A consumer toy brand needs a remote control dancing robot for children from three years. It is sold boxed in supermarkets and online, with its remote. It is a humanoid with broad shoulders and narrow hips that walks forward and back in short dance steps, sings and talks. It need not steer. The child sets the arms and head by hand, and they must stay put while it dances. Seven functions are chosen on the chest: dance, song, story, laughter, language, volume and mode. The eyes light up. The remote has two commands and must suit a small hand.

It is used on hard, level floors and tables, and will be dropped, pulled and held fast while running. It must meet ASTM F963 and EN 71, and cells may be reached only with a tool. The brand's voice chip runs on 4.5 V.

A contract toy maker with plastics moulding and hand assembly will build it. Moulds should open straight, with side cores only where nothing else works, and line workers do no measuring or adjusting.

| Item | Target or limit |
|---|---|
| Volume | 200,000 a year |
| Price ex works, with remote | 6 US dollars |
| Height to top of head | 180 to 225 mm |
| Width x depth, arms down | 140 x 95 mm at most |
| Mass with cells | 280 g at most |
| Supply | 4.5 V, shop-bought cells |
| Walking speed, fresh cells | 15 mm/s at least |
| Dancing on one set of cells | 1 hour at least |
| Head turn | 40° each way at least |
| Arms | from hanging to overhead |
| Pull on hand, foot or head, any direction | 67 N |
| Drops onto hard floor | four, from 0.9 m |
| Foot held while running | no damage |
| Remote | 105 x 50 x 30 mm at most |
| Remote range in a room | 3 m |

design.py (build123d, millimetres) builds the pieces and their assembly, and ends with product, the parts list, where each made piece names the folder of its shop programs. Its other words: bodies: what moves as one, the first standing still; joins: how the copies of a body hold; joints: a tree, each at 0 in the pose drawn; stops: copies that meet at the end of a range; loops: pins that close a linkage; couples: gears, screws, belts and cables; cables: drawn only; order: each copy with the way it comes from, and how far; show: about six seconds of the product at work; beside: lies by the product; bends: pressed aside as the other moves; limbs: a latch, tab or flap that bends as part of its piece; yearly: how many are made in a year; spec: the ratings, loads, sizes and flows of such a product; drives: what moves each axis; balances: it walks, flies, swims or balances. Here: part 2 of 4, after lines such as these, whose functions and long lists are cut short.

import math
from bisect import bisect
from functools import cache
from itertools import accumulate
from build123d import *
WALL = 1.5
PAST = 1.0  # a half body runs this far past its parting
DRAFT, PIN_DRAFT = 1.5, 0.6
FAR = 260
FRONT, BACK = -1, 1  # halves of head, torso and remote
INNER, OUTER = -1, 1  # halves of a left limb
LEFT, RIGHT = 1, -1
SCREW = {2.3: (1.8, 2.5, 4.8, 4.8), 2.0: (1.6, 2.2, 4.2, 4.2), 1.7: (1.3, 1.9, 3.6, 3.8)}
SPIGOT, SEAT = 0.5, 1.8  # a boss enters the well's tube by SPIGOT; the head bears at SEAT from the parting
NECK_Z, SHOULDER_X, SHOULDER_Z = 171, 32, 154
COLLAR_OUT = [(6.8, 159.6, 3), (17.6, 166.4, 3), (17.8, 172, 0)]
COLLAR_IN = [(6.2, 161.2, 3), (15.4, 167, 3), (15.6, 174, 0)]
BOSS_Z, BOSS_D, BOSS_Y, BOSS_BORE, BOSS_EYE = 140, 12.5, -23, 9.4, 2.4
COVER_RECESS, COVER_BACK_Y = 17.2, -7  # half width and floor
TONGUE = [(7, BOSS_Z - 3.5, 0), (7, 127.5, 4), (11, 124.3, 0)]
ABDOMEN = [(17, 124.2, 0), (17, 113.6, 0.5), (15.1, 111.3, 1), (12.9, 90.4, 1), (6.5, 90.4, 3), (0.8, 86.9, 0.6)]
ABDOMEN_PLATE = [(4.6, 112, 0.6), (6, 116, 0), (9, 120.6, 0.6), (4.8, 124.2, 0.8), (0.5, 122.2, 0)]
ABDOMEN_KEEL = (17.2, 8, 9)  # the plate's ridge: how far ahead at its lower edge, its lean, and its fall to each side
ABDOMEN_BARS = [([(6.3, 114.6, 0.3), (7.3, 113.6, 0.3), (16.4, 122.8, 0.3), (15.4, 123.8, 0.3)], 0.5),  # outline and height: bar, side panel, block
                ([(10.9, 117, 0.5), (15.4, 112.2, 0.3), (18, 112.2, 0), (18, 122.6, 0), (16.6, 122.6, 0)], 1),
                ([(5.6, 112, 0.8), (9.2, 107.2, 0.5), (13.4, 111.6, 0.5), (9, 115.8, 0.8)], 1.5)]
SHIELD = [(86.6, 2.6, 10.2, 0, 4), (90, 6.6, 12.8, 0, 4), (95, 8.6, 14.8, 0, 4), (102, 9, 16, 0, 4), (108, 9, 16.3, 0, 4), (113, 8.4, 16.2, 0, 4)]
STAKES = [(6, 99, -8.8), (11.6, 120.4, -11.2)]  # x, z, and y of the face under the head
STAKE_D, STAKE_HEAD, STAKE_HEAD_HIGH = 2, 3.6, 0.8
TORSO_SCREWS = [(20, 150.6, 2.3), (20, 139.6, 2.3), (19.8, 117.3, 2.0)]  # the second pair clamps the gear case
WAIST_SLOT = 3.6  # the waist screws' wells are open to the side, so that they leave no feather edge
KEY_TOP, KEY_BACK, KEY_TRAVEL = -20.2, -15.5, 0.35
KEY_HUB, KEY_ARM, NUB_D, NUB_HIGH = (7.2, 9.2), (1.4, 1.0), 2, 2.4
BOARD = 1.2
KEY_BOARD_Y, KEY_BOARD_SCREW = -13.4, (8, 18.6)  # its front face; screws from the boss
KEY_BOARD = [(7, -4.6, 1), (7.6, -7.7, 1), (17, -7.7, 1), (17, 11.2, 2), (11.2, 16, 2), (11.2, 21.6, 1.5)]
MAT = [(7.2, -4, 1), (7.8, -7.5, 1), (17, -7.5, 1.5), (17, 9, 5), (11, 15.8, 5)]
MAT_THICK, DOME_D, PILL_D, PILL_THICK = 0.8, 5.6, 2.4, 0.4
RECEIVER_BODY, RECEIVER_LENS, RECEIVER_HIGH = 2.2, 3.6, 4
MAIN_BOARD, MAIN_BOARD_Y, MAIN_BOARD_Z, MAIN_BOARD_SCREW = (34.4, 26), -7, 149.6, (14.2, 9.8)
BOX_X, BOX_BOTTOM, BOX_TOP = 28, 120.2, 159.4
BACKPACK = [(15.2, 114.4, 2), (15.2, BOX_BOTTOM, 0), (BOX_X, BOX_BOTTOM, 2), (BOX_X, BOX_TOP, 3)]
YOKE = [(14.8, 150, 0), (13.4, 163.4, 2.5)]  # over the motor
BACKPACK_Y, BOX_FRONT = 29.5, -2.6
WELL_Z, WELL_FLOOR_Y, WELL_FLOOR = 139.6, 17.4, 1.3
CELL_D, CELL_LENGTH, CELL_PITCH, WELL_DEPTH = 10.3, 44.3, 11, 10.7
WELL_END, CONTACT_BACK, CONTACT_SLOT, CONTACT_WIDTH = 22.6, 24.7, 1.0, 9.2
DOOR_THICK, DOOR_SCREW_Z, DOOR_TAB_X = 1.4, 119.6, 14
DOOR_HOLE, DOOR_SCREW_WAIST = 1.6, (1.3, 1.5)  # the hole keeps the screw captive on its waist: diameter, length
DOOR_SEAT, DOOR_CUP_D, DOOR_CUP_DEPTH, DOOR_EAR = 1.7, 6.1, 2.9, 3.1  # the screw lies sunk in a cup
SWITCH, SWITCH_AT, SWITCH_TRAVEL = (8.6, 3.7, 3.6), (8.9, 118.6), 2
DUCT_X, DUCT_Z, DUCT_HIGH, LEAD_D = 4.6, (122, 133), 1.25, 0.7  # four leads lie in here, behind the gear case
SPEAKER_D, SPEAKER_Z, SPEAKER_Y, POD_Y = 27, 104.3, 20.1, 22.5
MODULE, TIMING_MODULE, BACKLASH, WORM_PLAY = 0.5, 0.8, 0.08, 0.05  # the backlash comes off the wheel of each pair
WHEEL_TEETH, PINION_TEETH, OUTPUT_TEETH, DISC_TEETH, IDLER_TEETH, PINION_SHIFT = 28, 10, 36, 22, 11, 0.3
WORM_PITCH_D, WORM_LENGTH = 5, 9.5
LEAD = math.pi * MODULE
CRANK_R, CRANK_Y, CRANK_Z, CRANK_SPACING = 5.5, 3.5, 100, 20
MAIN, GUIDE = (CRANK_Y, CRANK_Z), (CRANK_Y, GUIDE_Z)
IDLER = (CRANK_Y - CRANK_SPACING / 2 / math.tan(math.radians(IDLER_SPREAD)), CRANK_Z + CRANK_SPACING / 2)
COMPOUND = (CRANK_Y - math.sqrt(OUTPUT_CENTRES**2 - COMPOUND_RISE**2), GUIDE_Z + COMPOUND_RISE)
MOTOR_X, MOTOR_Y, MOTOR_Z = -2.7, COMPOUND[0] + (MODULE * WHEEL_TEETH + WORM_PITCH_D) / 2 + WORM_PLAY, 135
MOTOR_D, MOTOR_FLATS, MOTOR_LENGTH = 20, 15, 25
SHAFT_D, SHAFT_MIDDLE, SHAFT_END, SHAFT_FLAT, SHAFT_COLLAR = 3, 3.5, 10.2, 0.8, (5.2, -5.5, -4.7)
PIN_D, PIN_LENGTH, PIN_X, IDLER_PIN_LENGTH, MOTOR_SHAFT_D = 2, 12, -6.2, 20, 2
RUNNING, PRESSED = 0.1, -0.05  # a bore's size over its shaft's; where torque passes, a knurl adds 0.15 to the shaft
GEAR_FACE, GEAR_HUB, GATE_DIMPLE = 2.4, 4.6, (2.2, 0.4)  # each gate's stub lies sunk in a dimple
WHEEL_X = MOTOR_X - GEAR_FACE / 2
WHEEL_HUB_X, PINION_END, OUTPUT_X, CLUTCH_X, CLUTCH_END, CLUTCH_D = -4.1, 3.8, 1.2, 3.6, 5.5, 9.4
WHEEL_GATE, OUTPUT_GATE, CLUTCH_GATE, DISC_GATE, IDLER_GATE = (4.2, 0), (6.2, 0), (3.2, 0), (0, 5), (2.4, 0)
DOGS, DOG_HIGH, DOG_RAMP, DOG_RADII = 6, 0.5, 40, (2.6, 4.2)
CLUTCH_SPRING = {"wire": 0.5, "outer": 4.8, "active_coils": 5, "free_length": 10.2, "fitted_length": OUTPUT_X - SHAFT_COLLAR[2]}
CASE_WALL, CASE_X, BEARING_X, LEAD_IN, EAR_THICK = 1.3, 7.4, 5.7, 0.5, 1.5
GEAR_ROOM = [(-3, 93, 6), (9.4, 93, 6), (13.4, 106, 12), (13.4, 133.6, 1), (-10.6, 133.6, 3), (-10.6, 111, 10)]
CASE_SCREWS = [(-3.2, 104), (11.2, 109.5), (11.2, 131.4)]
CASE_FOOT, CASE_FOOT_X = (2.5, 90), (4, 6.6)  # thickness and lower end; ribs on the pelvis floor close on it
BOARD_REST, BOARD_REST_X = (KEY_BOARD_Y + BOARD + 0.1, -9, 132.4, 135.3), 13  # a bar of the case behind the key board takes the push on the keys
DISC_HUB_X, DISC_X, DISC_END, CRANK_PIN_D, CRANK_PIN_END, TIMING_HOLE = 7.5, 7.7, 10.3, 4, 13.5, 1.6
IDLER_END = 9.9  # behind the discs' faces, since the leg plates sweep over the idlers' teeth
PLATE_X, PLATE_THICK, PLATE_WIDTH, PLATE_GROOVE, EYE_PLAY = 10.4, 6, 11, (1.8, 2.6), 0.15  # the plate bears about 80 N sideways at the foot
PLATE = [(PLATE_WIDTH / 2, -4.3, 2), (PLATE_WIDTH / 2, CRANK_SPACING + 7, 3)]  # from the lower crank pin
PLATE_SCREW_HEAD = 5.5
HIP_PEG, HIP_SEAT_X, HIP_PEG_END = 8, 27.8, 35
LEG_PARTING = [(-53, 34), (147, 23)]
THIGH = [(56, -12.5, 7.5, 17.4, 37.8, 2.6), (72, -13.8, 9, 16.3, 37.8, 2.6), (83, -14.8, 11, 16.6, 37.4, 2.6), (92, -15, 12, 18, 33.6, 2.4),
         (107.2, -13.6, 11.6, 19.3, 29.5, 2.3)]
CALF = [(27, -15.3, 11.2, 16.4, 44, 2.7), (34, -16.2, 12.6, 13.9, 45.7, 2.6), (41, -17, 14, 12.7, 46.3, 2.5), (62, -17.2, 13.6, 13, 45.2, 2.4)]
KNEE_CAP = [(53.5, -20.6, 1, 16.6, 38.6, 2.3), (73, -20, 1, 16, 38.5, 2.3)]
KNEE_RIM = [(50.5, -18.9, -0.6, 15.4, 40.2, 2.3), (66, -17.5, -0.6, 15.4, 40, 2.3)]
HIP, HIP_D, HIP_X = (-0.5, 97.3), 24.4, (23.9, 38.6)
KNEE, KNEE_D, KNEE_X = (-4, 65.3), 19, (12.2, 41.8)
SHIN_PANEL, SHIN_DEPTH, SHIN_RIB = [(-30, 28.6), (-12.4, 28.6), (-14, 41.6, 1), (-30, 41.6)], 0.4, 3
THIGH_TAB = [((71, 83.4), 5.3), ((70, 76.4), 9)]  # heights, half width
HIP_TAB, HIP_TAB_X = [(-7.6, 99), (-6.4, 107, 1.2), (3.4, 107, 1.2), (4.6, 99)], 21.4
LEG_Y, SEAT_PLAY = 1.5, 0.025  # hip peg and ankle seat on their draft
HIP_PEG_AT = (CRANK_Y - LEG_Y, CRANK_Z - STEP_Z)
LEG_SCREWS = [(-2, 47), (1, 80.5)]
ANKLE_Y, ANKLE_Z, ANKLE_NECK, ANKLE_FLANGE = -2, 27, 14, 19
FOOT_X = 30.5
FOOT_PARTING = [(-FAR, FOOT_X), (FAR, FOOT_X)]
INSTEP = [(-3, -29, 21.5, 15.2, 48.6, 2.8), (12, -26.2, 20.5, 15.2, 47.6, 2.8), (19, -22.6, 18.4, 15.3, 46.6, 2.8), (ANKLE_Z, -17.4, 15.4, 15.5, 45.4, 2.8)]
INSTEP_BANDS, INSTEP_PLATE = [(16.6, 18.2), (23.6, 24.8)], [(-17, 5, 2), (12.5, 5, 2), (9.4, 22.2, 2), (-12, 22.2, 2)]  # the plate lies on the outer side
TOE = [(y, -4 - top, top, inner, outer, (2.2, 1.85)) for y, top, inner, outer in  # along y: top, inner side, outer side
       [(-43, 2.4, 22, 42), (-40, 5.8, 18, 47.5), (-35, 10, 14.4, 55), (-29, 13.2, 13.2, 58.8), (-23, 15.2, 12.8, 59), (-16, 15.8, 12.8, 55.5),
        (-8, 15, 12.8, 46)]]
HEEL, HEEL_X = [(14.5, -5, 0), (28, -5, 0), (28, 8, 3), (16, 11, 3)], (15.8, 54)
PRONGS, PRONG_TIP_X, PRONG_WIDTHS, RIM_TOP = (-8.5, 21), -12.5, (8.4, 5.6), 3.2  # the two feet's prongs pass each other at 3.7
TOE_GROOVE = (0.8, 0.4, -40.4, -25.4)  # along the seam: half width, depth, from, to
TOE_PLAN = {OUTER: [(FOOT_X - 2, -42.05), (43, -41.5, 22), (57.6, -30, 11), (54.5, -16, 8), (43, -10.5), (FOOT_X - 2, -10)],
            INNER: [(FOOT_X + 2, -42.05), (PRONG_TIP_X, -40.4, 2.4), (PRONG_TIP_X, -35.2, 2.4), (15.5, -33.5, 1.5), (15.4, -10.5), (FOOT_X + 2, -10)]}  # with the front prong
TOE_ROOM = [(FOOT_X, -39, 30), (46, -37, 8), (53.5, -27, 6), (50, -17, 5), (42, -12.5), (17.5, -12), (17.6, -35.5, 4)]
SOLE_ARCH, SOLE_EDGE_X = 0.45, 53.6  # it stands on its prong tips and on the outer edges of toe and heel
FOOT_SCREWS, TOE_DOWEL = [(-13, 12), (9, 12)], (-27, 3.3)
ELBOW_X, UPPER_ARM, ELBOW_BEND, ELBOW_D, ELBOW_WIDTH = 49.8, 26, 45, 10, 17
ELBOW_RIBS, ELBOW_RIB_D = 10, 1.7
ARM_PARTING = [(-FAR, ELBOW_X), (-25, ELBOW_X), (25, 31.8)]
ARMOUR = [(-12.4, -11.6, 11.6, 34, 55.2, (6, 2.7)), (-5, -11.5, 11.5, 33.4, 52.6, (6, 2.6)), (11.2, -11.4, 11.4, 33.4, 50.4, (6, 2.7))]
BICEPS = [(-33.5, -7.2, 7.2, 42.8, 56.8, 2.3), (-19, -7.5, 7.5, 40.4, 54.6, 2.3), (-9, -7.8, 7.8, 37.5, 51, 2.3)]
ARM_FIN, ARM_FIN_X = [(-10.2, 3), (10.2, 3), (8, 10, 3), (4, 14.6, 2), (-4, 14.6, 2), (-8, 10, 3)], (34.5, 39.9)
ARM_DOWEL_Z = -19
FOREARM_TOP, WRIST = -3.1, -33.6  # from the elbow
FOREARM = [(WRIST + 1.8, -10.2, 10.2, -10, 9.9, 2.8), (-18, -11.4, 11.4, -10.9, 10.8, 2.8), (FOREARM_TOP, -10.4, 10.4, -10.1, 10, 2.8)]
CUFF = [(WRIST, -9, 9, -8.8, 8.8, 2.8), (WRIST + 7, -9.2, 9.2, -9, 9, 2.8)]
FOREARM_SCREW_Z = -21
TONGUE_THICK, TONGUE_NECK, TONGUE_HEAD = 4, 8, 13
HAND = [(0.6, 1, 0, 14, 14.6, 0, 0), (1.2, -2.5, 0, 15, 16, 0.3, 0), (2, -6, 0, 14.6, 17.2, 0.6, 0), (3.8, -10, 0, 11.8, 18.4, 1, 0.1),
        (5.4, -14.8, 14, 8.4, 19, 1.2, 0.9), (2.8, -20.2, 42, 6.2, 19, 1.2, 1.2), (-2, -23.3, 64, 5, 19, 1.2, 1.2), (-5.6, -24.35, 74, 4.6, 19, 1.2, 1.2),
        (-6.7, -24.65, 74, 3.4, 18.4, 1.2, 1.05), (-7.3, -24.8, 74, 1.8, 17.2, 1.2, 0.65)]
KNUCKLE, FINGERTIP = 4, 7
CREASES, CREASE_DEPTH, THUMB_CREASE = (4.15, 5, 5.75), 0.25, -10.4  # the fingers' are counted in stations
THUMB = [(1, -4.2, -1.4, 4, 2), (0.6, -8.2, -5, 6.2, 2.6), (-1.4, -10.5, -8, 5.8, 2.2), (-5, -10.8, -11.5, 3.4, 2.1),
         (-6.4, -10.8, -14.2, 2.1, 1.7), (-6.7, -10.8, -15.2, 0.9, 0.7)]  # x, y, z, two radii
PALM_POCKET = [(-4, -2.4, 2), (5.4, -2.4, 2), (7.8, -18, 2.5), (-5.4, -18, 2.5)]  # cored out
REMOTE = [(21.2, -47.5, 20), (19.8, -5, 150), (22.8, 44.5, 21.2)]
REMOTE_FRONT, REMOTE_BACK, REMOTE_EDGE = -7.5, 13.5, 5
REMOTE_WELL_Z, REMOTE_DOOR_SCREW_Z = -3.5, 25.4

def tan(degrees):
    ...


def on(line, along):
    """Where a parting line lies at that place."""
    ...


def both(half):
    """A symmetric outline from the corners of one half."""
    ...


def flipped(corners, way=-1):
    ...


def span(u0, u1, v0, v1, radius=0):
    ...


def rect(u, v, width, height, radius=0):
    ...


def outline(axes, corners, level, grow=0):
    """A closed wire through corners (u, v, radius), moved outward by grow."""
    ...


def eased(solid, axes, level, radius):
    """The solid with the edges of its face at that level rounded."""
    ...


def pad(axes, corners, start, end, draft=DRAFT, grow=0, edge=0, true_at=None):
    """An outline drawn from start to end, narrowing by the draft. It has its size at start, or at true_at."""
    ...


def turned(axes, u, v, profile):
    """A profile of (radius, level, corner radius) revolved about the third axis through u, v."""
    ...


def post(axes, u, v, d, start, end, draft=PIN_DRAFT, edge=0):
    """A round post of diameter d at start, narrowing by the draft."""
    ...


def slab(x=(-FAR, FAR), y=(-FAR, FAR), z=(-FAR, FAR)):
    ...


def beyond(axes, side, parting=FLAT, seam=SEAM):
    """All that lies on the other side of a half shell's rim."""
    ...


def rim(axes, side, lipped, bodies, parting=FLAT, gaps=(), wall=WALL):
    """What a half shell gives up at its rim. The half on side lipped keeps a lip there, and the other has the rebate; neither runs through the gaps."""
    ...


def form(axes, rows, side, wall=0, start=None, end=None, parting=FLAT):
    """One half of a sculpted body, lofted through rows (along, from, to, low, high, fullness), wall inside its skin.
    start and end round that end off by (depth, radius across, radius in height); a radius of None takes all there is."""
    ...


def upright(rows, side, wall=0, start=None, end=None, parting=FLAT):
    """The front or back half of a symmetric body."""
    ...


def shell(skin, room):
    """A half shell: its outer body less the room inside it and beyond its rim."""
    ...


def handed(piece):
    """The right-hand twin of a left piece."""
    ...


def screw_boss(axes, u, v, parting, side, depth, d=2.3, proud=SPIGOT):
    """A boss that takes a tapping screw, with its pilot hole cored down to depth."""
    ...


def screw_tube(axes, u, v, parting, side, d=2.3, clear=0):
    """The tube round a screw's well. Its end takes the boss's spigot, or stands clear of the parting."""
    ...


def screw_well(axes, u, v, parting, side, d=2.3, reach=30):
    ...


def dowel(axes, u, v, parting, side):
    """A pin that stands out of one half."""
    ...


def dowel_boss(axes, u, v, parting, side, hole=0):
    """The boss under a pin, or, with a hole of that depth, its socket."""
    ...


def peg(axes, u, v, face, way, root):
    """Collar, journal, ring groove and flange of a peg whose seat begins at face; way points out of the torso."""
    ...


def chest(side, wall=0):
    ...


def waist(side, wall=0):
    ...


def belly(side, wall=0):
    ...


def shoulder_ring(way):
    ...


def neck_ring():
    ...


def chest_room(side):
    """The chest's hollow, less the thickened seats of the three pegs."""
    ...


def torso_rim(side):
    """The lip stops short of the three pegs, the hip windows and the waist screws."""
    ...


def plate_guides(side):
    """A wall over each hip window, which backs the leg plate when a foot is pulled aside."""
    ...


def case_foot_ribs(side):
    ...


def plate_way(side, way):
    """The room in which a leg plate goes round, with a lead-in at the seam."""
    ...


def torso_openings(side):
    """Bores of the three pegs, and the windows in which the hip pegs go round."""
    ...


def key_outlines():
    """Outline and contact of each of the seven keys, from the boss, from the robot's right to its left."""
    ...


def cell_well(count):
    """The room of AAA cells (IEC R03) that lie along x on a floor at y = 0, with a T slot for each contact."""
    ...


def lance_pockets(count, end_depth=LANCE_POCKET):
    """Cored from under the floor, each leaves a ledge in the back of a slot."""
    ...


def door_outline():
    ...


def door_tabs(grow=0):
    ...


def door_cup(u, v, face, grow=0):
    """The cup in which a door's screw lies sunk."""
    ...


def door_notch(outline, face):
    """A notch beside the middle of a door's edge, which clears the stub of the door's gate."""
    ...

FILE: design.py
def back_skin():
    with BuildPart() as skin:
        add(pad("XZY", both(BACKPACK), -PAST, BACKPACK_Y, 1, edge=0.9, true_at=0))
        add(pad("XZY", both(YOKE), -PAST, WELL_FLOOR_Y + 0.2, 1, edge=0.9, true_at=0))
        add(belly(BACK))
        add(waist(BACK))
        add(chest(BACK))
        add((chest(BACK, -1) & pad("XZY", both(COLLAR_OUT), -2, 22, true_at=8)) - pad("XZY", both(COLLAR_IN), 23, -3, true_at=8))
        add([shoulder_ring(LEFT), shoulder_ring(RIGHT), neck_ring()])
        add(post("XZY", 0, SPEAKER_Z, SPEAKER_D + 3.5, 8, POD_Y, 1, edge=1.5))
        add(pad("XZY", door_outline(), BACKPACK_Y - DOOR_THICK, BACKPACK_Y + 1, -2, 0.15), mode=Mode.SUBTRACT)
        add(door_notch(door_outline(), BACKPACK_Y), mode=Mode.SUBTRACT)
        add(Pos(0, WELL_FLOOR_Y, WELL_Z) * cell_well(3), mode=Mode.SUBTRACT)
        add(door_cup(0, DOOR_SCREW_Z, BACKPACK_Y, 0.1), mode=Mode.SUBTRACT)
        add(pad("XZY", span(-2.6, 2.6, DOOR_SCREW_Z, DOOR_SCREW_Z + 5), BACKPACK_Y - DOOR_CUP_DEPTH, BACKPACK_Y, -1), mode=Mode.SUBTRACT)
        add(post("XZY", 0, DOOR_SCREW_Z, SCREW[2.0][0], BACKPACK_Y, SPEAKER_Y, 0), mode=Mode.SUBTRACT)
        add(pad("XZY", rect(*SWITCH_AT, SWITCH_TRAVEL + 2, 2), BACKPACK_Y + 1, BACKPACK_Y - 3, 0), mode=Mode.SUBTRACT)
        add([screw_well("XZY", way * x, z, 0, BACK, d, WELL_FLOOR_Y + 0.5) for x, z, d in TORSO_SCREWS for way in (LEFT, RIGHT)], mode=Mode.SUBTRACT)
        x, z, _ = TORSO_SCREWS[2]
        slot = span(x, BOX_X, z - WAIST_SLOT / 2, z + WAIST_SLOT / 2)
        add([pad("XZY", flipped(slot, way), SEAT, WELL_FLOOR_Y, -PIN_DRAFT) for way in (LEFT, RIGHT)], mode=Mode.SUBTRACT)
        for radius, count in ((0, 1), (4.5, 6), (9, 12)):
            with Locations(Plane.XZ.offset(-POD_Y) * Pos(0, SPEAKER_Z)), PolarLocations(radius, count):
                Cylinder(0.8, 2 * WALL + 1, mode=Mode.SUBTRACT)
    return skin.part


def back_inside():
    x, z = SWITCH_AT
    low, high = z - SWITCH[1] / 2 - 0.05, z + SWITCH[1] / 2 + 0.05
    with BuildPart() as room:
        add(pad("XZY", both(BACKPACK), -2, WELL_FLOOR_Y - WELL_FLOOR, 1, -WALL, true_at=0))
        add(pad("XZY", both(YOKE), -2, WELL_FLOOR_Y - WELL_FLOOR, 1, -WALL, true_at=0))
        add(belly(BACK, WALL))
        add(waist(BACK, WALL))
        add(chest_room(BACK))
        add(pad("XZY", both([(x + SWITCH[0] / 2 + 0.1, v) for v in (low, high)]), BACKPACK_Y - WALL, 5, -PIN_DRAFT))
        pod = [(0, 8), (SPEAKER_D / 2 + 0.2, 8), (SPEAKER_D / 2 + 0.05, SPEAKER_Y), (SPEAKER_D / 2 - 1.3, SPEAKER_Y), (SPEAKER_D / 2 - 1.4, POD_Y - WALL),
               (0, POD_Y - WALL)]
        add(turned("XZY", 0, SPEAKER_Z, pod))
        add([pad("XZY", tab, BACKPACK_Y - DOOR_THICK + 0.05, 10, -PIN_DRAFT) for tab in door_tabs(0.2)])
        add([Pos(0, WELL_FLOOR_Y, WELL_Z) * pocket for pocket in lance_pockets(3)])
        add(plate_guides(BACK) + case_foot_ribs(BACK), mode=Mode.SUBTRACT)
        add([torso_rim(BACK), *torso_openings(BACK), plate_way(BACK, LEFT), plate_way(BACK, RIGHT)])
        add(pad("XZY", rect(0, z, 5.6, 6), POD_Y - WALL + 0.2, BACKPACK_Y, -1), mode=Mode.SUBTRACT)  # takes the door's screw
        add(pad("XZY", rect(0, z, 8.6, 6), BACKPACK_Y - DOOR_CUP_DEPTH - 1.2, BACKPACK_Y, -1), mode=Mode.SUBTRACT)
        add(pad("XZY", span(0, x - SWITCH[0] / 2 - 0.1, z - 3, z + 3), BACKPACK_Y - 4.1, BACKPACK_Y, -1), mode=Mode.SUBTRACT)  # locates the switch
        for way in (LEFT, RIGHT):
            add([screw_tube("XZY", way * u, v, 0, BACK, d, EAR_THICK / 2 * (k == 1)) for k, (u, v, d) in enumerate(TORSO_SCREWS)], mode=Mode.SUBTRACT)
            add(post("XZY", way * TORSO_SCREWS[2][0], TORSO_SCREWS[2][1], SCREW[2.0][3] + 0.24, -1, SPIGOT, 0))  # the waist's spigot reaches into the walls
            add(pad("XZY", span(DUCT_X + way * (2 * LEAD_D + 0.1), DUCT_X + way * (2 * LEAD_D + 1.2), *DUCT_Z), WELL_FLOOR_Y - WELL_FLOOR - DUCT_HIGH, WELL_FLOOR_Y,
                    -PIN_DRAFT), mode=Mode.SUBTRACT)
    return room.part


def make_back():
    return shell(back_skin(), back_inside())


def door(corners, tabs, screw, face):
    """A battery door with tabs at one end and a sunk screw at the other."""
    with BuildPart() as lid:
        add(pad("XZY", corners, face - DOOR_THICK, face, 3))
        add([pad("XZY", tab, face - DOOR_THICK, face - DOOR_THICK - 1.1, 3) for tab in tabs])
        add(door_cup(*screw, face) & slab(y=(-FAR, face - DOOR_THICK)))
        add(post("XZY", *screw, SCREW[2.0][2], face - DOOR_SEAT, face + 1, -1), mode=Mode.SUBTRACT)
        add(post("XZY", *screw, DOOR_HOLE, face, face - 4, 0), mode=Mode.SUBTRACT)
    return lid.part


def make_battery_door():
    return door(door_outline(), door_tabs(), (0, DOOR_SCREW_Z), BACKPACK_Y)


def abdomen_skin():
    with BuildPart() as skin:
        add(belly(FRONT, -WALL))
        ahead, lean, fall = ABDOMEN_KEEL
        keel = pad("XYZ", [(0, 0), (20, 20 * tan(fall)), (-20, 20 * tan(fall))], -5, 20, 0)
        add(pad("XZY", both(ABDOMEN_PLATE), -12, -22, 3, true_at=-17) & (Pos(0, -ahead, ABDOMEN_PLATE[0][1]) * Rot(lean, 0, 0) * keel))
        for corners, high in ABDOMEN_BARS:
            add(belly(FRONT, -WALL - high) & (Part() + [pad("XZY", flipped(corners, way), -8, -20, 2, true_at=-15) for way in (LEFT, RIGHT)]))
        add(upright(SHIELD, FRONT, parting=[(-FAR, COVER_BACK_Y), (FAR, COVER_BACK_Y)]))
        add(pad("XZY", both([(u - 0.25, v - 0.1, r) for u, v, r in TONGUE] + ABDOMEN), -5, -22, 1, true_at=-12), mode=Mode.INTERSECT)
        add(post("XZY", 0, BOSS_Z, BOSS_D + 0.3, -15, -22, -1), mode=Mode.SUBTRACT)
    return skin.part


def abdomen_room(staked=False):
    """Before staking, each peg is longer by what its head takes."""
    more = STAKE_HEAD_HIGH * (1 if staked else (STAKE_HEAD / STAKE_D) ** 2)
    with BuildPart() as room:
        add(belly(FRONT, -0.1))
        add(slab(y=(COVER_BACK_Y, FAR)))
        add([post("XZY", way * x, z, STAKE_D - 0.04, y + more, -20, -PIN_DRAFT) for x, z, y in STAKES for way in (LEFT, RIGHT)], mode=Mode.SUBTRACT)
    return room.part


def make_abdomen_cover():
    with BuildPart() as cover:
        add(shell(abdomen_skin(), abdomen_room(staked=True)))
        add([post("XZY", way * x, z, STAKE_HEAD, y, y + STAKE_HEAD_HIGH, 0) for x, z, y in STAKES for way in (LEFT, RIGHT)])
    return cover.part


def make_key_set():
    """Seven keys on springy arms round a hub that plugs into the boss."""
    arm_front = KEY_BACK - KEY_ARM[1]
    with BuildPart() as keys:
        add(post("XZY", 0, 0, KEY_HUB[1], KEY_BACK, KEY_BACK - 3, 1, edge=0.3))
        for corners, (x, z) in key_outlines():
            along = complex(x, z) / (reach := abs(complex(x, z)))
            arm = [along * complex(r, way * KEY_ARM[0] / 2) for r, way in ((4, -1), (reach, -1), (reach, 1), (4, 1))]
            add(pad("XZY", [(p.real, p.imag) for p in arm], KEY_BACK, arm_front, 0))
            add(pad("XZY", corners, KEY_BACK, KEY_TOP, 1, edge=0.35))
            add(post("XZY", x, z, NUB_D + 0.3, KEY_BACK, KEY_BACK - NUB_HIGH, 1), mode=Mode.SUBTRACT)
        add(post("XZY", 0, 0, KEY_HUB[0], KEY_BACK, KEY_BACK - 4, 0), mode=Mode.SUBTRACT)
    return keys.part


def make_contact_mat():
    """A silicone dome under each key, moulded onto a carbon pill that closes the comb on the key board."""
    base, foot = KEY_BOARD_Y - MAT_THICK, DOME_D / 2
    stud = KEY_BOARD_Y - KEY_TRAVEL - PILL_THICK
    with BuildPart() as mat:
        add(pad("XZY", both(MAT), KEY_BOARD_Y, base, 0))
        add(pad("XZY", rect(0, 0, 7.6, 6, 0.6), KEY_BOARD_Y, base, 0), mode=Mode.SUBTRACT)
        for _, (x, z) in key_outlines():
            add(turned("XZY", x, z, [(0, base), (foot - 0.1, base), (1.5, KEY_BACK + 0.1), (NUB_D / 2, KEY_BACK + 0.1), (NUB_D / 2, KEY_BACK - NUB_HIGH),
                                     (0, KEY_BACK - NUB_HIGH)]))
            add(turned("XZY", x, z, [(0, KEY_BOARD_Y), (foot - 0.55, KEY_BOARD_Y), (foot - 0.7, base), (1.3, base - 0.75), (PILL_D / 2, stud), (0, stud)]),
                mode=Mode.SUBTRACT)
    return mat.part


def make_light_guide():
    """Black PC that passes infrared. Its domed nose gathers light from all ahead and leads it to the receiver, on whose lens it sits; only the nose is shown."""
    nose, seat, lens_tip = BOSS_EYE / 2 - 0.05, KEY_BOARD_Y - RECEIVER_BODY - 0.05, KEY_BOARD_Y - RECEIVER_HIGH - 0.1
    cup = RECEIVER_LENS / 2 + 0.1
    with BuildPart() as guide:
        add(turned("XZY", 0, 0, [(0, BOSS_Y - 0.7), (nose - 0.03, BOSS_Y - 0.7, 0.9), (nose, BOSS_Y + WALL + 0.05), (nose + 0.45, BOSS_Y + WALL + 0.05),
                                 (cup - 0.1, lens_tip - 1.2), (cup + 1.15, lens_tip - 1.2, 0.5), (cup + 1.2, seat), (cup + 0.05, seat), (cup, lens_tip, 0.6), (0, lens_tip)]))
    return guide.part


def board(corners, holes):
    with BuildPart() as bare:
        add(pad("XYZ", corners, 0, BOARD, 0))
        with Locations(*holes):
            Hole(SCREW[2.0][1] / 2)
    return bare.part


def pair(place):
    return [(way * place[0], place[1]) for way in (LEFT, RIGHT)]


def make_key_board():
    return board(both(KEY_BOARD), pair(KEY_BOARD_SCREW))


def make_main_board():
    return board(rect(0, 0, *MAIN_BOARD, 1.5), pair(MAIN_BOARD_SCREW))


# Legs and feet

@cache
def thigh(side, wall=0):
    return form("ZYX", THIGH, side, wall, None, (10, None, None), LEG_PARTING)


@cache
def calf(side, wall=0):
    return form("ZYX", CALF, side, wall, (2, 2, 2), (14, 7, 8), LEG_PARTING)


def knee_cap(side, wall=0):
    return form("ZYX", KNEE_CAP, side, wall, (13, 8, None), (3, 3, 2), LEG_PARTING)


def drum(at, d, x0, x1, wall=0, edge=1.5):
    way = math.copysign(1, x1 - x0)
    return post("YZX", *at, d - 2 * wall, x0, x1 - way * wall, DRAFT, max(edge - wall, 0.4))


def ankle(side, size, z0, z1):
    x = on(LEG_PARTING, ANKLE_Z)
    return pad("YZX", span(ANKLE_Y - size / 2, ANKLE_Y + size / 2, z0, z1), x - side * 2, x + side * size / 2, 1, true_at=x)


def hip_peg(x0, x1, grow=0, draft=PIN_DRAFT, at=(0, 0)):
    return pad("YZX", rect(*at, HIP_PEG, HIP_PEG, 1.5), x0, x1, draft, grow, true_at=PLATE_X + PLATE_THICK)


def leg_skin(side):
    x = lambda z: on(LEG_PARTING, z)
    knee_face = KNEE_X[side > 0]
    with BuildPart() as skin:
        add(beyond("ZYX", side, LEG_PARTING, -0.3) & slab(y=(-25, 20), z=(20, 115)))
        add(calf(side))
        add(pad("YZX", SHIN_PANEL, x(35) + side * SHIN_RIB / 2, x(35) + side * 20, -PIN_DRAFT) - calf(side, SHIN_DEPTH), mode=Mode.SUBTRACT)
        add(thigh(side))
        add(thigh(side, -0.5) & (Part() + [pad("YZX", span(-30, -4, *z), x(z[1]) - side * 3, x(z[1]) + side * half, 2, true_at=x(z[1])) for z, half in THIGH_TAB]))
        add(form("ZYX", KNEE_RIM, side, 0, (13, 6, None), None, LEG_PARTING))
        add(knee_cap(side))
        add(drum(KNEE, KNEE_D + 0.4, x(KNEE[1]) - side * 0.5, knee_face, edge=2))
        add(post("YZX", *KNEE, KNEE_D - 6, knee_face - side * 0.4, knee_face + side, -30), mode=Mode.SUBTRACT)
        add(drum(HIP, HIP_D, x(HIP[1]) - side * 1.5, HIP_X[side > 0], edge=1.5 if side == OUTER else 0.5))
        add([ankle(side, ANKLE_NECK, ANKLE_Z - 2.5, ANKLE_Z + 1), ankle(side, ANKLE_FLANGE, ANKLE_Z - 3.4, ANKLE_Z - WALL - 2 * SEAT_PLAY)])
        if side == OUTER:
            add(post("YZX", *HIP, HIP_D - 7, HIP_X[1] - 0.4, HIP_X[1] + 1, -30), mode=Mode.SUBTRACT)
        else:
            add(pad("YZX", HIP_TAB, x(HIP[1]), HIP_TAB_X, 2, edge=0.7))
            add([screw_well("YZX", y, z, x(z), side) for y, z in LEG_SCREWS], mode=Mode.SUBTRACT)
            add(hip_peg(PLATE_X, HIP_PEG_END, SEAT_PLAY, at=HIP_PEG_AT), mode=Mode.SUBTRACT)
    return skin.part


def leg_hollows(side, wall):
    return [calf(side, wall), thigh(side, wall), knee_cap(side, wall)]


def leg_room(side):
    x = lambda z: on(LEG_PARTING, z)
    with BuildPart() as room:
        add(rim("ZYX", side, INNER, leg_hollows, LEG_PARTING, [span(0, ANKLE_Z + 3, -30, 30), span(94, 120, -30, 30)]))
        for hollow in leg_hollows(side, WALL):
            add(hollow)
        add(drum(KNEE, KNEE_D + 0.4, x(KNEE[1]) - side * 2, KNEE_X[side > 0], WALL + 0.3))
        if side == OUTER:
            add(drum(HIP, HIP_D, x(HIP[1]) - 2, HIP_X[1], WALL + 0.3))
        add(ankle(side, ANKLE_NECK - 2 * WALL, ANKLE_Z - 5, ANKLE_Z + 4))
        mouth = x(HIP_PEG_AT[1]) + side * 0.5
        if side == OUTER:
            web = pad("YZX", span(HIP_PEG_AT[0] + 1.6, 11, HIP_PEG_AT[1] + 1.6, 109), mouth + 0.3, 45, -PIN_DRAFT)  # joins the socket to the drum
            add(pad("YZX", rect(*HIP_PEG_AT, HIP_PEG, HIP_PEG, 1.5), mouth, 45, -PIN_DRAFT, 1.1) + web - hip_peg(20, 46, SEAT_PLAY, at=HIP_PEG_AT), mode=Mode.SUBTRACT)
            add(screw_boss("YZX", *HIP_PEG_AT, HIP_SEAT_X, side, 9, 2.0, 0), mode=Mode.SUBTRACT)
            add([screw_boss("YZX", y, z, x(z), side, depth) for (y, z), depth in zip(LEG_SCREWS, (15.5, 9.6))], mode=Mode.SUBTRACT)
        else:
            add(pad("YZX", rect(*HIP_PEG_AT, HIP_PEG, HIP_PEG, 1.5), mouth, 10, -PIN_DRAFT, 1.1), mode=Mode.SUBTRACT)
            add([screw_tube("YZX", y, z, x(z), side) for y, z in LEG_SCREWS], mode=Mode.SUBTRACT)
    return room.part


@cache
def make_left_leg_inner():
    return shell(leg_skin(INNER), leg_room(INNER))


@cache
def make_left_leg_outer():
    return shell(leg_skin(OUTER), leg_room(OUTER))


def make_right_leg_inner():
    return handed(make_left_leg_inner())


def make_right_leg_outer():
    return handed(make_left_leg_outer())


@cache
def instep(side, wall=0):
    return form("ZYX", INSTEP, side, wall, None, (1.6, 1.6, 1.6), FOOT_PARTING)


def toe(side, wall=0):
    return form("YZX", TOE[bool(wall):], side, wall, None, None, FOOT_PARTING)


def rim_plate(side, plan):
    """A flat part of the sole, whose top falls away from the seam by its draft."""
    return pad("XYZ", plan, -1, RIM_TOP, 0, edge=1.1).rotate(Axis((FOOT_X, 0, RIM_TOP), (0, 1, 0)), side * PIN_DRAFT)


def heel(side, wall=0):
    return pad("YZX", HEEL, FOOT_X - side * (PAST + wall), HEEL_X[side > 0] - side * wall, DRAFT, -wall, edge=2 - wall)


def under(side, height, slope):
    """All that lies under a plane that has that height at the foot's seam."""
    return pad("XZY", [(FOOT_X - side * 60, -40), *((FOOT_X + side * w, height + w * slope) for w in (-60, 60)), (FOOT_X + side * 60, -40)], -60, 60, 0)


def under_sole(side):
    arch = under(side, SOLE_ARCH, -SOLE_ARCH / abs((SOLE_EDGE_X if side == OUTER else PRONG_TIP_X) - FOOT_X))
    return arch + under(side, 0, 0) if side == OUTER else arch


def prong(y):
    (root, tip), x = PRONG_WIDTHS, HEEL_X[0] + 2
    return rim_plate(INNER, [(x, y - root / 2), (x, y + root / 2), (PRONG_TIP_X, y + tip / 2, 2.6), (PRONG_TIP_X, y - tip / 2, 2.6)])


def foot_skin(side):
    with BuildPart() as skin:
        add(toe(side))
        add(pad("XYZ", TOE_PLAN[side], -2, 20, 0, -0.5), mode=Mode.INTERSECT)
        add(rim_plate(side, TOE_PLAN[side]))
        add(instep(side))
        raised = [pad("YZX", span(-40, 40, *band), FOOT_X - side * 2, FOOT_X + side * 20, PIN_DRAFT) for band in INSTEP_BANDS]
        raised += [pad("YZX", INSTEP_PLATE, FOOT_X + 9, FOOT_X + 19, 2)] if side == OUTER else []
        add(instep(side, -0.4) & (Part() + raised))
        add(heel(side))
        if side == INNER:
            add([*(prong(y) for y in PRONGS), dowel("YZX", *TOE_DOWEL, FOOT_X, side)])
            add([screw_well("YZX", y, z, FOOT_X, side) for y, z in FOOT_SCREWS], mode=Mode.SUBTRACT)
        add(under_sole(side), mode=Mode.SUBTRACT)
    return skin.part


def foot_room(side):
    x = on(LEG_PARTING, ANKLE_Z)
    with BuildPart() as room:
        add(toe(side, WALL))
        add(pad("XYZ", TOE_ROOM, -2, 20, 0), mode=Mode.INTERSECT)
        add(instep(side, WALL))
        add(heel(side, WALL))
        add(under(side, SOLE_ARCH + 1.2, tan(PIN_DRAFT)), mode=Mode.SUBTRACT)
        add(pad("YZX", rect(ANKLE_Y, ANKLE_Z, ANKLE_NECK + 2 * SEAT_PLAY, 5), x - side * 3, x + side * (ANKLE_NECK / 2 + 0.05), 1, true_at=x))
        gaps = [span(-10, RIM_TOP, -60, 60), span(0, INSTEP_BANDS[0][0], -60, 0), span(ANKLE_Z - 4, 40, ANKLE_Y - 10.5, ANKLE_Y + 10.5)]
        add(rim("ZYX", side, INNER, lambda *half: [instep(*half), heel(*half)], FOOT_PARTING, gaps))
        width, depth, y0, y1 = TOE_GROOVE
        add(pad("YZX", span(y0, y1, RIM_TOP, 20), FOOT_X - side * 0.5, FOOT_X + side * width, 0) - Pos(0, 0, -depth) * toe(side))
        add([screw_boss("YZX", y, z, FOOT_X, side, 13) if side == OUTER else screw_tube("YZX", y, z, FOOT_X, side) for y, z in FOOT_SCREWS], mode=Mode.SUBTRACT)
        at = ("YZX", *TOE_DOWEL, FOOT_X, side)
        add(dowel_boss(*at, 6) if side == OUTER else [dowel_boss(*at), dowel(*at)], mode=Mode.SUBTRACT)
    return room.part


@cache
def make_left_foot_inner():
    return shell(foot_skin(INNER), foot_room(INNER))


@cache
def make_left_foot_outer():
    return shell(foot_skin(OUTER), foot_room(OUTER))


def make_right_foot_inner():
    return handed(make_left_foot_inner())


def make_right_foot_outer():
    return handed(make_left_foot_outer())


# Arms and hands

ELBOW = Pos(ELBOW_X, 0, -UPPER_ARM) * Rot(-ELBOW_BEND, 0, 0)


def armour(side, wall=0):
    return form("ZYX", ARMOUR, side, wall, (1.2, 1.2, 1.2), (11, 9, 1.2 if side == INNER else None), ARM_PARTING)


def biceps(side, wall=0):
    return form("ZYX", BICEPS, side, wall, (7, None, None), None, ARM_PARTING)


def elbow_wheel(side):
    start, end = ELBOW_X - side * 1.5, ELBOW_X + side * ELBOW_WIDTH / 2
    rib = post("YZX", ELBOW_D / 2 - 0.2, -UPPER_ARM, ELBOW_RIB_D, start, end - side * 0.9, 1, edge=0.5)
    return drum((0, -UPPER_ARM), ELBOW_D, start, end, edge=1.2) + [rib.rotate(Axis((0, 0, -UPPER_ARM), (1, 0, 0)), 360 * k / ELBOW_RIBS) for k in range(ELBOW_RIBS)]


def tongue(side, face):
    """Half of a T-shaped tongue that reaches through a forearm's end wall, from a face at z = 0 toward z = -face."""
    neck, head, wall = TONGUE_NECK / 2, TONGUE_HEAD / 2, WALL + 0.25
    corners = both([(neck, face * 1.2), (neck, -face * wall), (head, -face * wall), (head, -face * (wall + 2.6), 1)])
    return pad("YZX", corners, 0, side * TONGUE_THICK / 2, 1)


def over_forearm(side, gap):
    """All that lies below a plane over a forearm's end face, which rises away from the seam by its draft."""
    return pad("XZY", [(-side * 5, gap - 5 * tan(1)), (side * 20, gap + 20 * tan(1)), (side * 20, -20), (-side * 5, -20)], -12, 12, 0)


def upper_arm_skin(side):
    x = lambda z: on(ARM_PARTING, z)
    at_forearm = ELBOW * Pos(0, 0, FOREARM_TOP)
    with BuildPart() as skin:
        add(biceps(side))
        add(elbow_wheel(side))
        add(at_forearm * over_forearm(side, 0.1), mode=Mode.SUBTRACT)
        add(at_forearm * tongue(side, 1))
        add(armour(side))
        add(pad("YZX", ARM_FIN, x(10) - side * 3, ARM_FIN_X[side > 0], 2, edge=0.7, true_at=x(10)))
        add(post("YZX", 0, 0, 8, x(0) - 2, x(0) + 2, 0))
        if side == OUTER:
            add(armour(side, -0.7) & pad("YZX", rect(0, -2, 13, 15, 6.2), 42, 62, 3, true_at=53))
            add(post("YZX", 0, ARM_DOWEL_Z, 5, x(ARM_DOWEL_Z) - 2, x(ARM_DOWEL_Z) + 2, 0))
        else:
            add(peg("YZX", 0, 0, SHOULDER_X, 1, 2.4))
            add(screw_well("YZX", 0, 0, x(0), side), mode=Mode.SUBTRACT)
            add(dowel("YZX", 0, ARM_DOWEL_Z, x(ARM_DOWEL_Z), side))
    return skin.part

def upper_arm_room(side):
    x = lambda z: on(ARM_PARTING, z)
    with BuildPart() as room:
        add(biceps(side, WALL))
        add(drum((0, -UPPER_ARM), ELBOW_D, ELBOW_X - side * 2, ELBOW_X + side * ELBOW_WIDTH / 2, WALL))
        add(ELBOW * Pos(0, 0, FOREARM_TOP) * over_forearm(side, WALL), mode=Mode.SUBTRACT)
        add(armour(side, WALL))
        add(rim("ZYX", side, INNER, lambda *half: [biceps(*half), armour(*half)], ARM_PARTING, [span(-50, ARM_DOWEL_Z - 3, -20, 20)]))
        at = ("YZX", 0, ARM_DOWEL_Z, x(ARM_DOWEL_Z), side)
        if side == OUTER:
            add([screw_boss("YZX", 0, 0, x(0), side, 9.5), dowel_boss(*at, 5)], mode=Mode.SUBTRACT)
        else:
            add([screw_tube("YZX", 0, 0, x(0), side), dowel_boss(*at), dowel(*at)], mode=Mode.SUBTRACT)
    return room.part


@cache
def make_left_upper_arm_inner():
    return shell(upper_arm_skin(INNER), upper_arm_room(INNER))


@cache
def make_left_upper_arm_outer():
    return shell(upper_arm_skin(OUTER), upper_arm_room(OUTER))


def make_right_upper_arm_inner():
    return handed(make_left_upper_arm_inner())


def make_right_upper_arm_outer():
    return handed(make_left_upper_arm_outer())


def forearm(side, wall=0):
    return [form("ZYX", FOREARM, side, wall, (1, 1, 1), (3, 3, 3)), form("ZYX", CUFF, side, wall, (0.8, 0.8, 0.8))]


def forearm_skin(side):
    with BuildPart() as skin:
        add(forearm(side))
        if side == OUTER:
            add(forearm(side, -0.7)[0] & pad("YZX", both([(3.6, -29.4, 1.5), (6, -24, 2), (6, -7.5, 2)]), 3, 14, 3, true_at=11))
        else:
            add(screw_well("YZX", 0, FOREARM_SCREW_Z, 0, side), mode=Mode.SUBTRACT)
    return skin.part


def forearm_room(side):
    with BuildPart() as room:
        add(forearm(side, WALL))
        add([pad("YZX", rect(0, z, TONGUE_NECK + 0.2, 6), -side * 2, side * (TONGUE_THICK / 2 + 0.05), 1, true_at=0) for z in (FOREARM_TOP, WRIST)])
        add(rim("ZYX", side, INNER, forearm))
        add(screw_boss("YZX", 0, FOREARM_SCREW_Z, 0, side, 9.6) if side == OUTER else screw_tube("YZX", 0, FOREARM_SCREW_Z, 0, side), mode=Mode.SUBTRACT)
    return room.part


@cache
def make_forearm_inner():
    return shell(forearm_skin(INNER), forearm_room(INNER))


@cache
def make_forearm_outer():
    return shell(forearm_skin(OUTER), forearm_room(OUTER))


def hand_section(x, z, curl, thick, width, middle, groove):
    """Three fingers side by side, or, without grooves, the palm."""
    back = Vector(math.cos(math.radians(curl)), 0, -math.sin(math.radians(curl)))
    half = [(0, 0), (0.21, 0.22), (0.34, 1), (0.47, 0.22), (0.68, 0), (0.9, 0)]  # across the hand, and share of the groove
    fullness = 2.6 + 3 * groove
    rise = [(u, thick / 2 * (1 - u**fullness) ** (1 / 2.3), share * groove) for u, share in half]
    loop = [*((u, 0.6 * cut - high) for u, high, cut in rise), (1, 0), *((u, high - cut) for u, high, cut in rise[::-1])]
    loop += [(-u, w) for u, w in loop[-2:0:-1]]
    points = [Vector(x, middle + u * width / 2, z) + back * w for u, w in loop]
    return Wire([Edge.make_spline(points, periodic=True, parameters=list(range(len(points) + 1)))])


def finger_stations():
    """From the knuckle on, with three more at each crease."""
    cuts = {**dict.fromkeys(range(KNUCKLE, len(HAND)), 0), **{at + step: 0 if step else 2 * CREASE_DEPTH for at in CREASES for step in (-0.1, 0, 0.1)}}
    for at in sorted(cuts):
        x, z, curl, thick, *rest = (a + (b - a) * (at % 1) for a, b in zip(HAND[int(at)], HAND[math.ceil(at)]))
        yield x, z, curl, thick - cuts[at], *rest


def thumb(grow=0):
    return Solid.make_loft([Wire.make_ellipse(rx + grow, ry + grow, Plane.XY.offset(z).shift_origin((x, y, z))) for x, y, z, rx, ry in THUMB])


def palm_pocket(grow=0):
    floor = [(x + thick / 2 - 2.8 + grow, z) for x, z, _, thick, *_ in HAND[:6]]
    return pad("YZX", PALM_POCKET, -12, 12, 2, grow, true_at=0) & pad("XZY", [(-13, floor[0][1]), *floor, (-13, floor[-1][1])], -12, 12, 0)


@cache
def make_left_hand():
    with BuildPart() as hand:
        add(Solid.make_loft([hand_section(*station) for station in HAND[:KNUCKLE + 1]]))
        add(Solid.make_loft([hand_section(*station) for station in finger_stations()], ruled=True))
        add(thumb() - (slab(z=(THUMB_CREASE - 0.3, THUMB_CREASE + 0.3)) - thumb(-CREASE_DEPTH)))
        add(pad("XZY", [(-12, 3), (-12, -0.1 - 12 * tan(1)), (0, -0.1), (12, -0.1 - 12 * tan(1)), (12, 3)], -15, 15, 0), mode=Mode.SUBTRACT)
        add(palm_pocket(), mode=Mode.SUBTRACT)
        add([tongue(side, -1) for side in (INNER, OUTER)])
    return hand.part


def make_right_hand():
    return handed(make_left_hand())


# Gearbox. Gears, shafts and discs are built about z, which lies along x in the robot.

def gear(teeth, start, end, shift=0, module=MODULE):
    """An involute spur gear of 20 degrees, with a tooth on +x. A pinion, whose shift is positive, keeps its full thickness."""
    pitch = module * teeth / 2
    base, root, tip = pitch * math.cos(math.radians(20)), pitch + module * (shift - 1.25), pitch + module * (shift + 1)
    involute = lambda r: math.tan(a := math.acos(min(base / r, 1))) - a
    half = lambda r: (module * (math.pi / 2 + 2 * shift * tan(20)) - BACKLASH * (shift <= 0)) / (2 * pitch) + involute(pitch) - involute(r)
    foot, edges = max(root, base), []
    for k in range(teeth):
        at = lambda r, way, k=k: Vector(r * math.cos(a := 2 * math.pi * k / teeth + way * half(r)), r * math.sin(a), start)
        for way in (-1, 1):
            edges.append(Edge.make_three_point_arc(at(foot, way), at((foot + tip) / 2, way), at(tip, way)))
            if foot > root:
                edges.append(Edge.make_line(at(root, way), at(foot, way)))
        edges += [Edge.make_line(at(tip, -1), at(tip, 1)), Edge.make_line(at(root, 1), at(root, -1, k + 1))]
    return Solid.extrude(Face(Wire(edges)), (0, 0, end - start))


def bore(d, start, end):
    """A bore with a lead-in at each end."""
    return turned("XYZ", 0, 0, [(0, start), (d / 2 + 0.25, start), (d / 2, start + 0.25), (d / 2, end - 0.25), (d / 2 + 0.25, end), (0, end)])


def gate_dimple(at, face):
    """In a face that looks toward -z."""
    return post("XYZ", *at, GATE_DIMPLE[0], face, face + GATE_DIMPLE[1], 20)


def make_worm():
    """Single start, right hand."""
    tip, root = WORM_PITCH_D / 2 + MODULE, WORM_PITCH_D / 2 - 1.25 * MODULE
    gap = lambda r: LEAD / 4 + BACKLASH / 4 + (r - WORM_PITCH_D / 2) * tan(20)
    groove = Face(outline("XZY", [(root, -gap(root)), (tip + 0.1, -gap(tip + 0.1)), (tip + 0.1, gap(tip + 0.1)), (root, gap(root))], 0))
    turn = Solid.sweep(groove, Wire([Edge.make_helix(LEAD, LEAD, WORM_PITCH_D / 2)]), is_frenet=True)
    with BuildPart() as worm:
        add(post("XYZ", 0, 0, 2 * tip, 0, WORM_LENGTH, 0))
        for k in range(-1, int(WORM_LENGTH / LEAD) + 1):
            add(Pos(0, 0, k * LEAD) * turn, mode=Mode.SUBTRACT)
        add(bore(MOTOR_SHAFT_D + PRESSED, -1, WORM_LENGTH), mode=Mode.SUBTRACT)
    return worm.part


def make_compound_gear():
    with BuildPart() as compound:
        add(gear(WHEEL_TEETH, WHEEL_X, WHEEL_X + GEAR_FACE))
        add(gear(PINION_TEETH, WHEEL_X + GEAR_FACE, PINION_END, PINION_SHIFT))
        add(post("XYZ", 0, 0, GEAR_HUB, WHEEL_X, WHEEL_HUB_X, 1))
        add([bore(PIN_D + RUNNING, WHEEL_HUB_X, PINION_END), gate_dimple(WHEEL_GATE, WHEEL_X)], mode=Mode.SUBTRACT)
    return compound.part


def dogs(face, grow=0):
    """Ramped teeth of the slip clutch, which stand on a face and point to -z."""
    crest = 0.4 + grow
    ramp = both([(crest + DOG_HIGH / tan(DOG_RAMP), face + 0.3), (crest + DOG_HIGH / tan(DOG_RAMP), face), (crest, face - DOG_HIGH - grow)])
    return [Rot(0, 0, 360 * k / DOGS) * pad("YZX", ramp, DOG_RADII[0] - 3 * grow, DOG_RADII[1] + 3 * grow, 0) for k in range(DOGS)]


def make_output_gear():
    with BuildPart() as output:
        add(gear(OUTPUT_TEETH, OUTPUT_X, CLUTCH_X, -PINION_SHIFT))
        add(dogs(CLUTCH_X, 0.03), mode=Mode.SUBTRACT)
        add([bore(SHAFT_MIDDLE + RUNNING, OUTPUT_X, CLUTCH_X), gate_dimple(OUTPUT_GATE, OUTPUT_X)], mode=Mode.SUBTRACT)
    return output.part


def make_clutch_disc():
    """Pressed onto the knurl, up to the shaft's step. It may sit at any angle."""
    with BuildPart() as clutch:
        add(post("XYZ", 0, 0, CLUTCH_D, CLUTCH_X, CLUTCH_END, 1, edge=0.3))
        add(dogs(CLUTCH_X))
        add([bore(SHAFT_D + PRESSED, CLUTCH_X, CLUTCH_END), gate_dimple(CLUTCH_GATE, -CLUTCH_END).mirror(Plane.XY)], mode=Mode.SUBTRACT)
    return clutch.part


def make_idler_gear():
    """Pressed onto its pin in mesh with two crank discs; no torque passes to the pin."""
    with BuildPart() as idler:
        add(gear(IDLER_TEETH, DISC_X, IDLER_END, PINION_SHIFT, TIMING_MODULE))
        add(post("XYZ", 0, 0, GEAR_HUB, DISC_X, DISC_HUB_X, 3))
        add([bore(PIN_D + PRESSED, DISC_HUB_X, IDLER_END), gate_dimple(IDLER_GATE, -IDLER_END).mirror(Plane.XY)], mode=Mode.SUBTRACT)
    return idler.part


def make_clutch_spring():
    outer = CLUTCH_SPRING["outer"] / 2
    with BuildPart() as spring:
        Cylinder(outer, CLUTCH_SPRING["fitted_length"], align=(Align.CENTER, Align.CENTER, Align.MIN))
        Hole(outer - CLUTCH_SPRING["wire"])
    return spring.part


def shaft_profile():
    r, middle, (collar, low, high) = SHAFT_D / 2, SHAFT_MIDDLE / 2, SHAFT_COLLAR
    return [(0, -SHAFT_END), (r - 0.25, -SHAFT_END), (r, 0.4 - SHAFT_END), (r, low), (collar / 2, low), (collar / 2, high), (middle, high), (middle, CLUTCH_X),
            (r, CLUTCH_X), (r, SHAFT_END - 0.4), (r - 0.25, SHAFT_END), (0, SHAFT_END)]


def make_crankshaft():
    """Knurled under the clutch disc. Each end has one flat, on opposite sides, which sets the two cranks half a turn apart."""
    with BuildPart() as shaft:
        add(turned("XYZ", 0, 0, shaft_profile()))
        with Locations(*((end * (SHAFT_FLAT + 1), 0, end * (DISC_HUB_X + 2)) for end in (-1, 1))):
            Box(2, 4, 4, mode=Mode.SUBTRACT)
    return shaft.part


def make_crank_disc():
    """Pin, teeth and flat are moulded in one, so the cranks' phase rests on the mesh alone. The hole across from the pin times it."""
    with BuildPart() as disc:
        add(gear(DISC_TEETH, DISC_X, DISC_END, -PINION_SHIFT, TIMING_MODULE))
        add(post("XYZ", 0, 0, 2 * SHAFT_D, DISC_X, DISC_HUB_X, 3))
        add(turned("XYZ", CRANK_R, 0, [(0, DISC_X + 1), (CRANK_PIN_D / 2, DISC_X + 1), (CRANK_PIN_D / 2, CRANK_PIN_END - 0.3),
                                       (CRANK_PIN_D / 2 - 0.3, CRANK_PIN_END), (0, CRANK_PIN_END)]))
        add(bore(SHAFT_D + PRESSED, DISC_HUB_X, DISC_END) & slab(x=(-FAR, SHAFT_FLAT + PRESSED / 2)), mode=Mode.SUBTRACT)
        add([post("XYZ", CRANK_R, 0, SCREW[2.0][0], DISC_X, CRANK_PIN_END, 0), post("XYZ", -CRANK_R, 0, TIMING_HOLE, DISC_X, DISC_END, 0),
             gate_dimple(DISC_GATE, DISC_X)], mode=Mode.SUBTRACT)
    return disc.part


def make_leg_plate():
    """Hangs on both crank pins, kept on the upper one by a sunk screw, and slides between discs and torso. Its hollow peg carries the leg."""
    outside, eye, (groove, depth) = PLATE_X + PLATE_THICK, (CRANK_PIN_D + EYE_PLAY) / 2, PLATE_GROOVE
    mouth, boss, head = [(0, PLATE_X), (eye + 0.3, PLATE_X), (eye, PLATE_X + 0.3)], SCREW[2.0][3] / 2, PLATE_SCREW_HEAD / 2
    with BuildPart() as plate:
        add(pad("YZX", both(PLATE), PLATE_X, outside, 1, edge=0.8))
        add(eased(hip_peg(PLATE_X + 1, HIP_PEG_END), "YZX", HIP_PEG_END, 0.5))
        add(pad("XZY", [(outside - 1, 3), (outside + 0.8, 3), (outside + 0.8, HIP_PEG / 2 - 0.1), (outside, HIP_PEG / 2 + 0.7), (outside - 1, HIP_PEG / 2 + 0.7)],
                -2.5, 2.5, 0))  # eases the peg's root
        add(turned("YZX", 0, 0, [*mouth, (eye, CRANK_PIN_END), (eye - 0.12, HIP_SEAT_X - WALL), (1.1, HIP_SEAT_X - WALL), (1.1, HIP_SEAT_X),
                                 (boss + 0.1, HIP_SEAT_X), (boss + 0.25, HIP_PEG_END), (0, HIP_PEG_END)]), mode=Mode.SUBTRACT)
        add(turned("YZX", 0, CRANK_SPACING, [*mouth, (eye, CRANK_PIN_END - 0.1), (head + 0.2, CRANK_PIN_END - 0.1), (head + 0.3, outside), (0, outside)]),
            mode=Mode.SUBTRACT)
        add(pad("YZX", span(-groove / 2, groove / 2, 6, CRANK_SPACING - 4.5, 0.8), outside, outside - depth, 1), mode=Mode.SUBTRACT)  # cored out
    return plate.part


def motor_pocket(side, grow, start):
    z0, z1 = MOTOR_Z - grow, MOTOR_Z + MOTOR_LENGTH + grow
    flats = span(MOTOR_Y - MOTOR_FLATS / 2 - grow, MOTOR_Y + MOTOR_FLATS / 2 + grow, z0, z1)
    return post("XYZ", MOTOR_X, MOTOR_Y, MOTOR_D + 2 * grow, z0 - 1, z1 + 1, 0) & pad("YZX", flats, start, MOTOR_X + side * 14, PIN_DRAFT,
                                                                                      true_at=MOTOR_X + side * 7)


def case_nose(side, grow):
    """Round the worm wheel."""
    return post("YZX", *COMPOUND, MODULE * (WHEEL_TEETH + 2) + 1 + 2 * grow, MOTOR_X - side * (PAST + 0.5 - grow / 2), MOTOR_X + side * (1.8 + grow), 1)


def case_skin(side):
    (ear_x, ear_z, _), face = TORSO_SCREWS[1], side * CASE_X
    with BuildPart() as skin:
        add(pad("YZX", GEAR_ROOM, MOTOR_X - side * PAST, face, PIN_DRAFT, CASE_WALL, 0.8, MOTOR_X))
        add(case_nose(side, CASE_WALL))
        add(pad("YZX", span(*BOARD_REST), MOTOR_X - side * PAST, side * BOARD_REST_X, PIN_DRAFT, true_at=side * CASE_X))
        add(motor_pocket(side, 0.05 + CASE_WALL, MOTOR_X - side * PAST))
        add(pad("YZX", rect(0, ear_z, EAR_THICK, 7), MOTOR_X + side * 8, side * (ear_x + 2.4), PIN_DRAFT, true_at=side * (ear_x - 1)))
        add(pad("XZY", flipped([(ear_x - 1.25, ear_z - 1.25, 1.2), (ear_x + 4, ear_z - 1.4), (ear_x + 4, ear_z + 1.4), (ear_x - 1.25, ear_z + 1.25, 1.2)],
                               side), -2, 2, 0), mode=Mode.SUBTRACT)
        add(pad("YZX", span(-CASE_FOOT[0] / 2, CASE_FOOT[0] / 2, CASE_FOOT[1], GEAR_ROOM[0][1]), MOTOR_X - side * PAST, side * CASE_FOOT_X[1], PIN_DRAFT,
                true_at=face))
        if side == RIGHT:
            add([screw_well("YZX", *at, MOTOR_X, side) for at in CASE_SCREWS], mode=Mode.SUBTRACT)
    return skin.part


def bearing(at, d, face, end):
    """A bore that begins at the face of its boss with a lead-in."""
    way = math.copysign(1, end)
    return turned("YZX", *at, [(0, face), (d / 2 + LEAD_IN, face), (d / 2, face + way * LEAD_IN), (d / 2, end), (0, end)])


def case_room(side):
    """The halves find each other by the spigots of their screw bosses. The compound gear's pin stands pressed in the right one."""
    floor, through = side * (CASE_X - CASE_WALL), side * (CASE_X + 1)
    pin = (PIN_D + 0.03, PINION_END + 0.1, PIN_X + PIN_LENGTH + 0.2) if side == LEFT else (PIN_D + PRESSED, WHEEL_HUB_X - 0.1, PIN_X)
    bores = [*((at, SHAFT_D + RUNNING, side * BEARING_X, through) for at in (MAIN, GUIDE)), (IDLER, PIN_D + RUNNING, side * (BEARING_X - 1), through), (COMPOUND, *pin)]
    with BuildPart() as room:
        add(pad("YZX", GEAR_ROOM, MOTOR_X - side * 2, floor, PIN_DRAFT, true_at=MOTOR_X))
        add(case_nose(side, 0))
        add(motor_pocket(side, 0.05, MOTOR_X - side * 2))
        add(pad("YZX", span(MOTOR_Y - 7.3, MOTOR_Y + 3.4, MOTOR_Z - 3, MOTOR_Z + 1), MOTOR_X - side * 2, MOTOR_X + side * 3.8, 1))  # way for the worm
        add(pad("YZX", span(MOTOR_Y - 12, MOTOR_Y + 12, MOTOR_Z + 20, MOTOR_Z + 30), MOTOR_X - side * 2, MOTOR_X + side * 5.4, 1))  # end cap and terminals
        add(pad("ZXY", span(-FAR, FAR, *sorted((MOTOR_X, -side * FAR))), -FAR, FAR, 0))
        add([screw_boss("YZX", *at, MOTOR_X, side, floor - MOTOR_X) if side == LEFT else screw_tube("YZX", *at, MOTOR_X, side) for at in CASE_SCREWS],
            mode=Mode.SUBTRACT)
        add([post("YZX", *at, d + 2.6, face, side * 12, -1) for at, d, face, _ in bores], mode=Mode.SUBTRACT)
        add([bearing(*bore_of) for bore_of in bores])
        if side == LEFT:  # two pins through these and the discs' holes time the cranks while the idlers go on
            add([post("YZX", y - CRANK_R, z, TIMING_HOLE, 0, through, 0) for y, z in (MAIN, GUIDE)])
        else:  # the spigots reach into the wall
            add([post("YZX", *at, SCREW[2.3][3] + 0.24, MOTOR_X + 1, MOTOR_X - SPIGOT, 0) for at in CASE_SCREWS[1:]])
    return room.part


def make_left_gear_case():
    return shell(case_skin(LEFT), case_room(LEFT))


def make_right_gear_case():
    return shell(case_skin(RIGHT), case_room(RIGHT))


# Remote

REMOTE_WELL_Y = REMOTE_BACK - DOOR_THICK - WELL_DEPTH
REMOTE_DOOR_Z = (REMOTE_WELL_Z - CONTACT_BACK - 4.2, REMOTE_WELL_Z + CONTACT_BACK + 0.9)
REMOTE_WELL = Pos(0, REMOTE_WELL_Y, REMOTE_WELL_Z) * Rot(0, 90, 0)


def remote_body(side, wall=0):
    face = REMOTE_FRONT if side == FRONT else REMOTE_BACK
    return pad("XZY", both(REMOTE), -side * (PAST + wall), face - side * wall, DRAFT, -wall, REMOTE_EDGE - wall, 0)
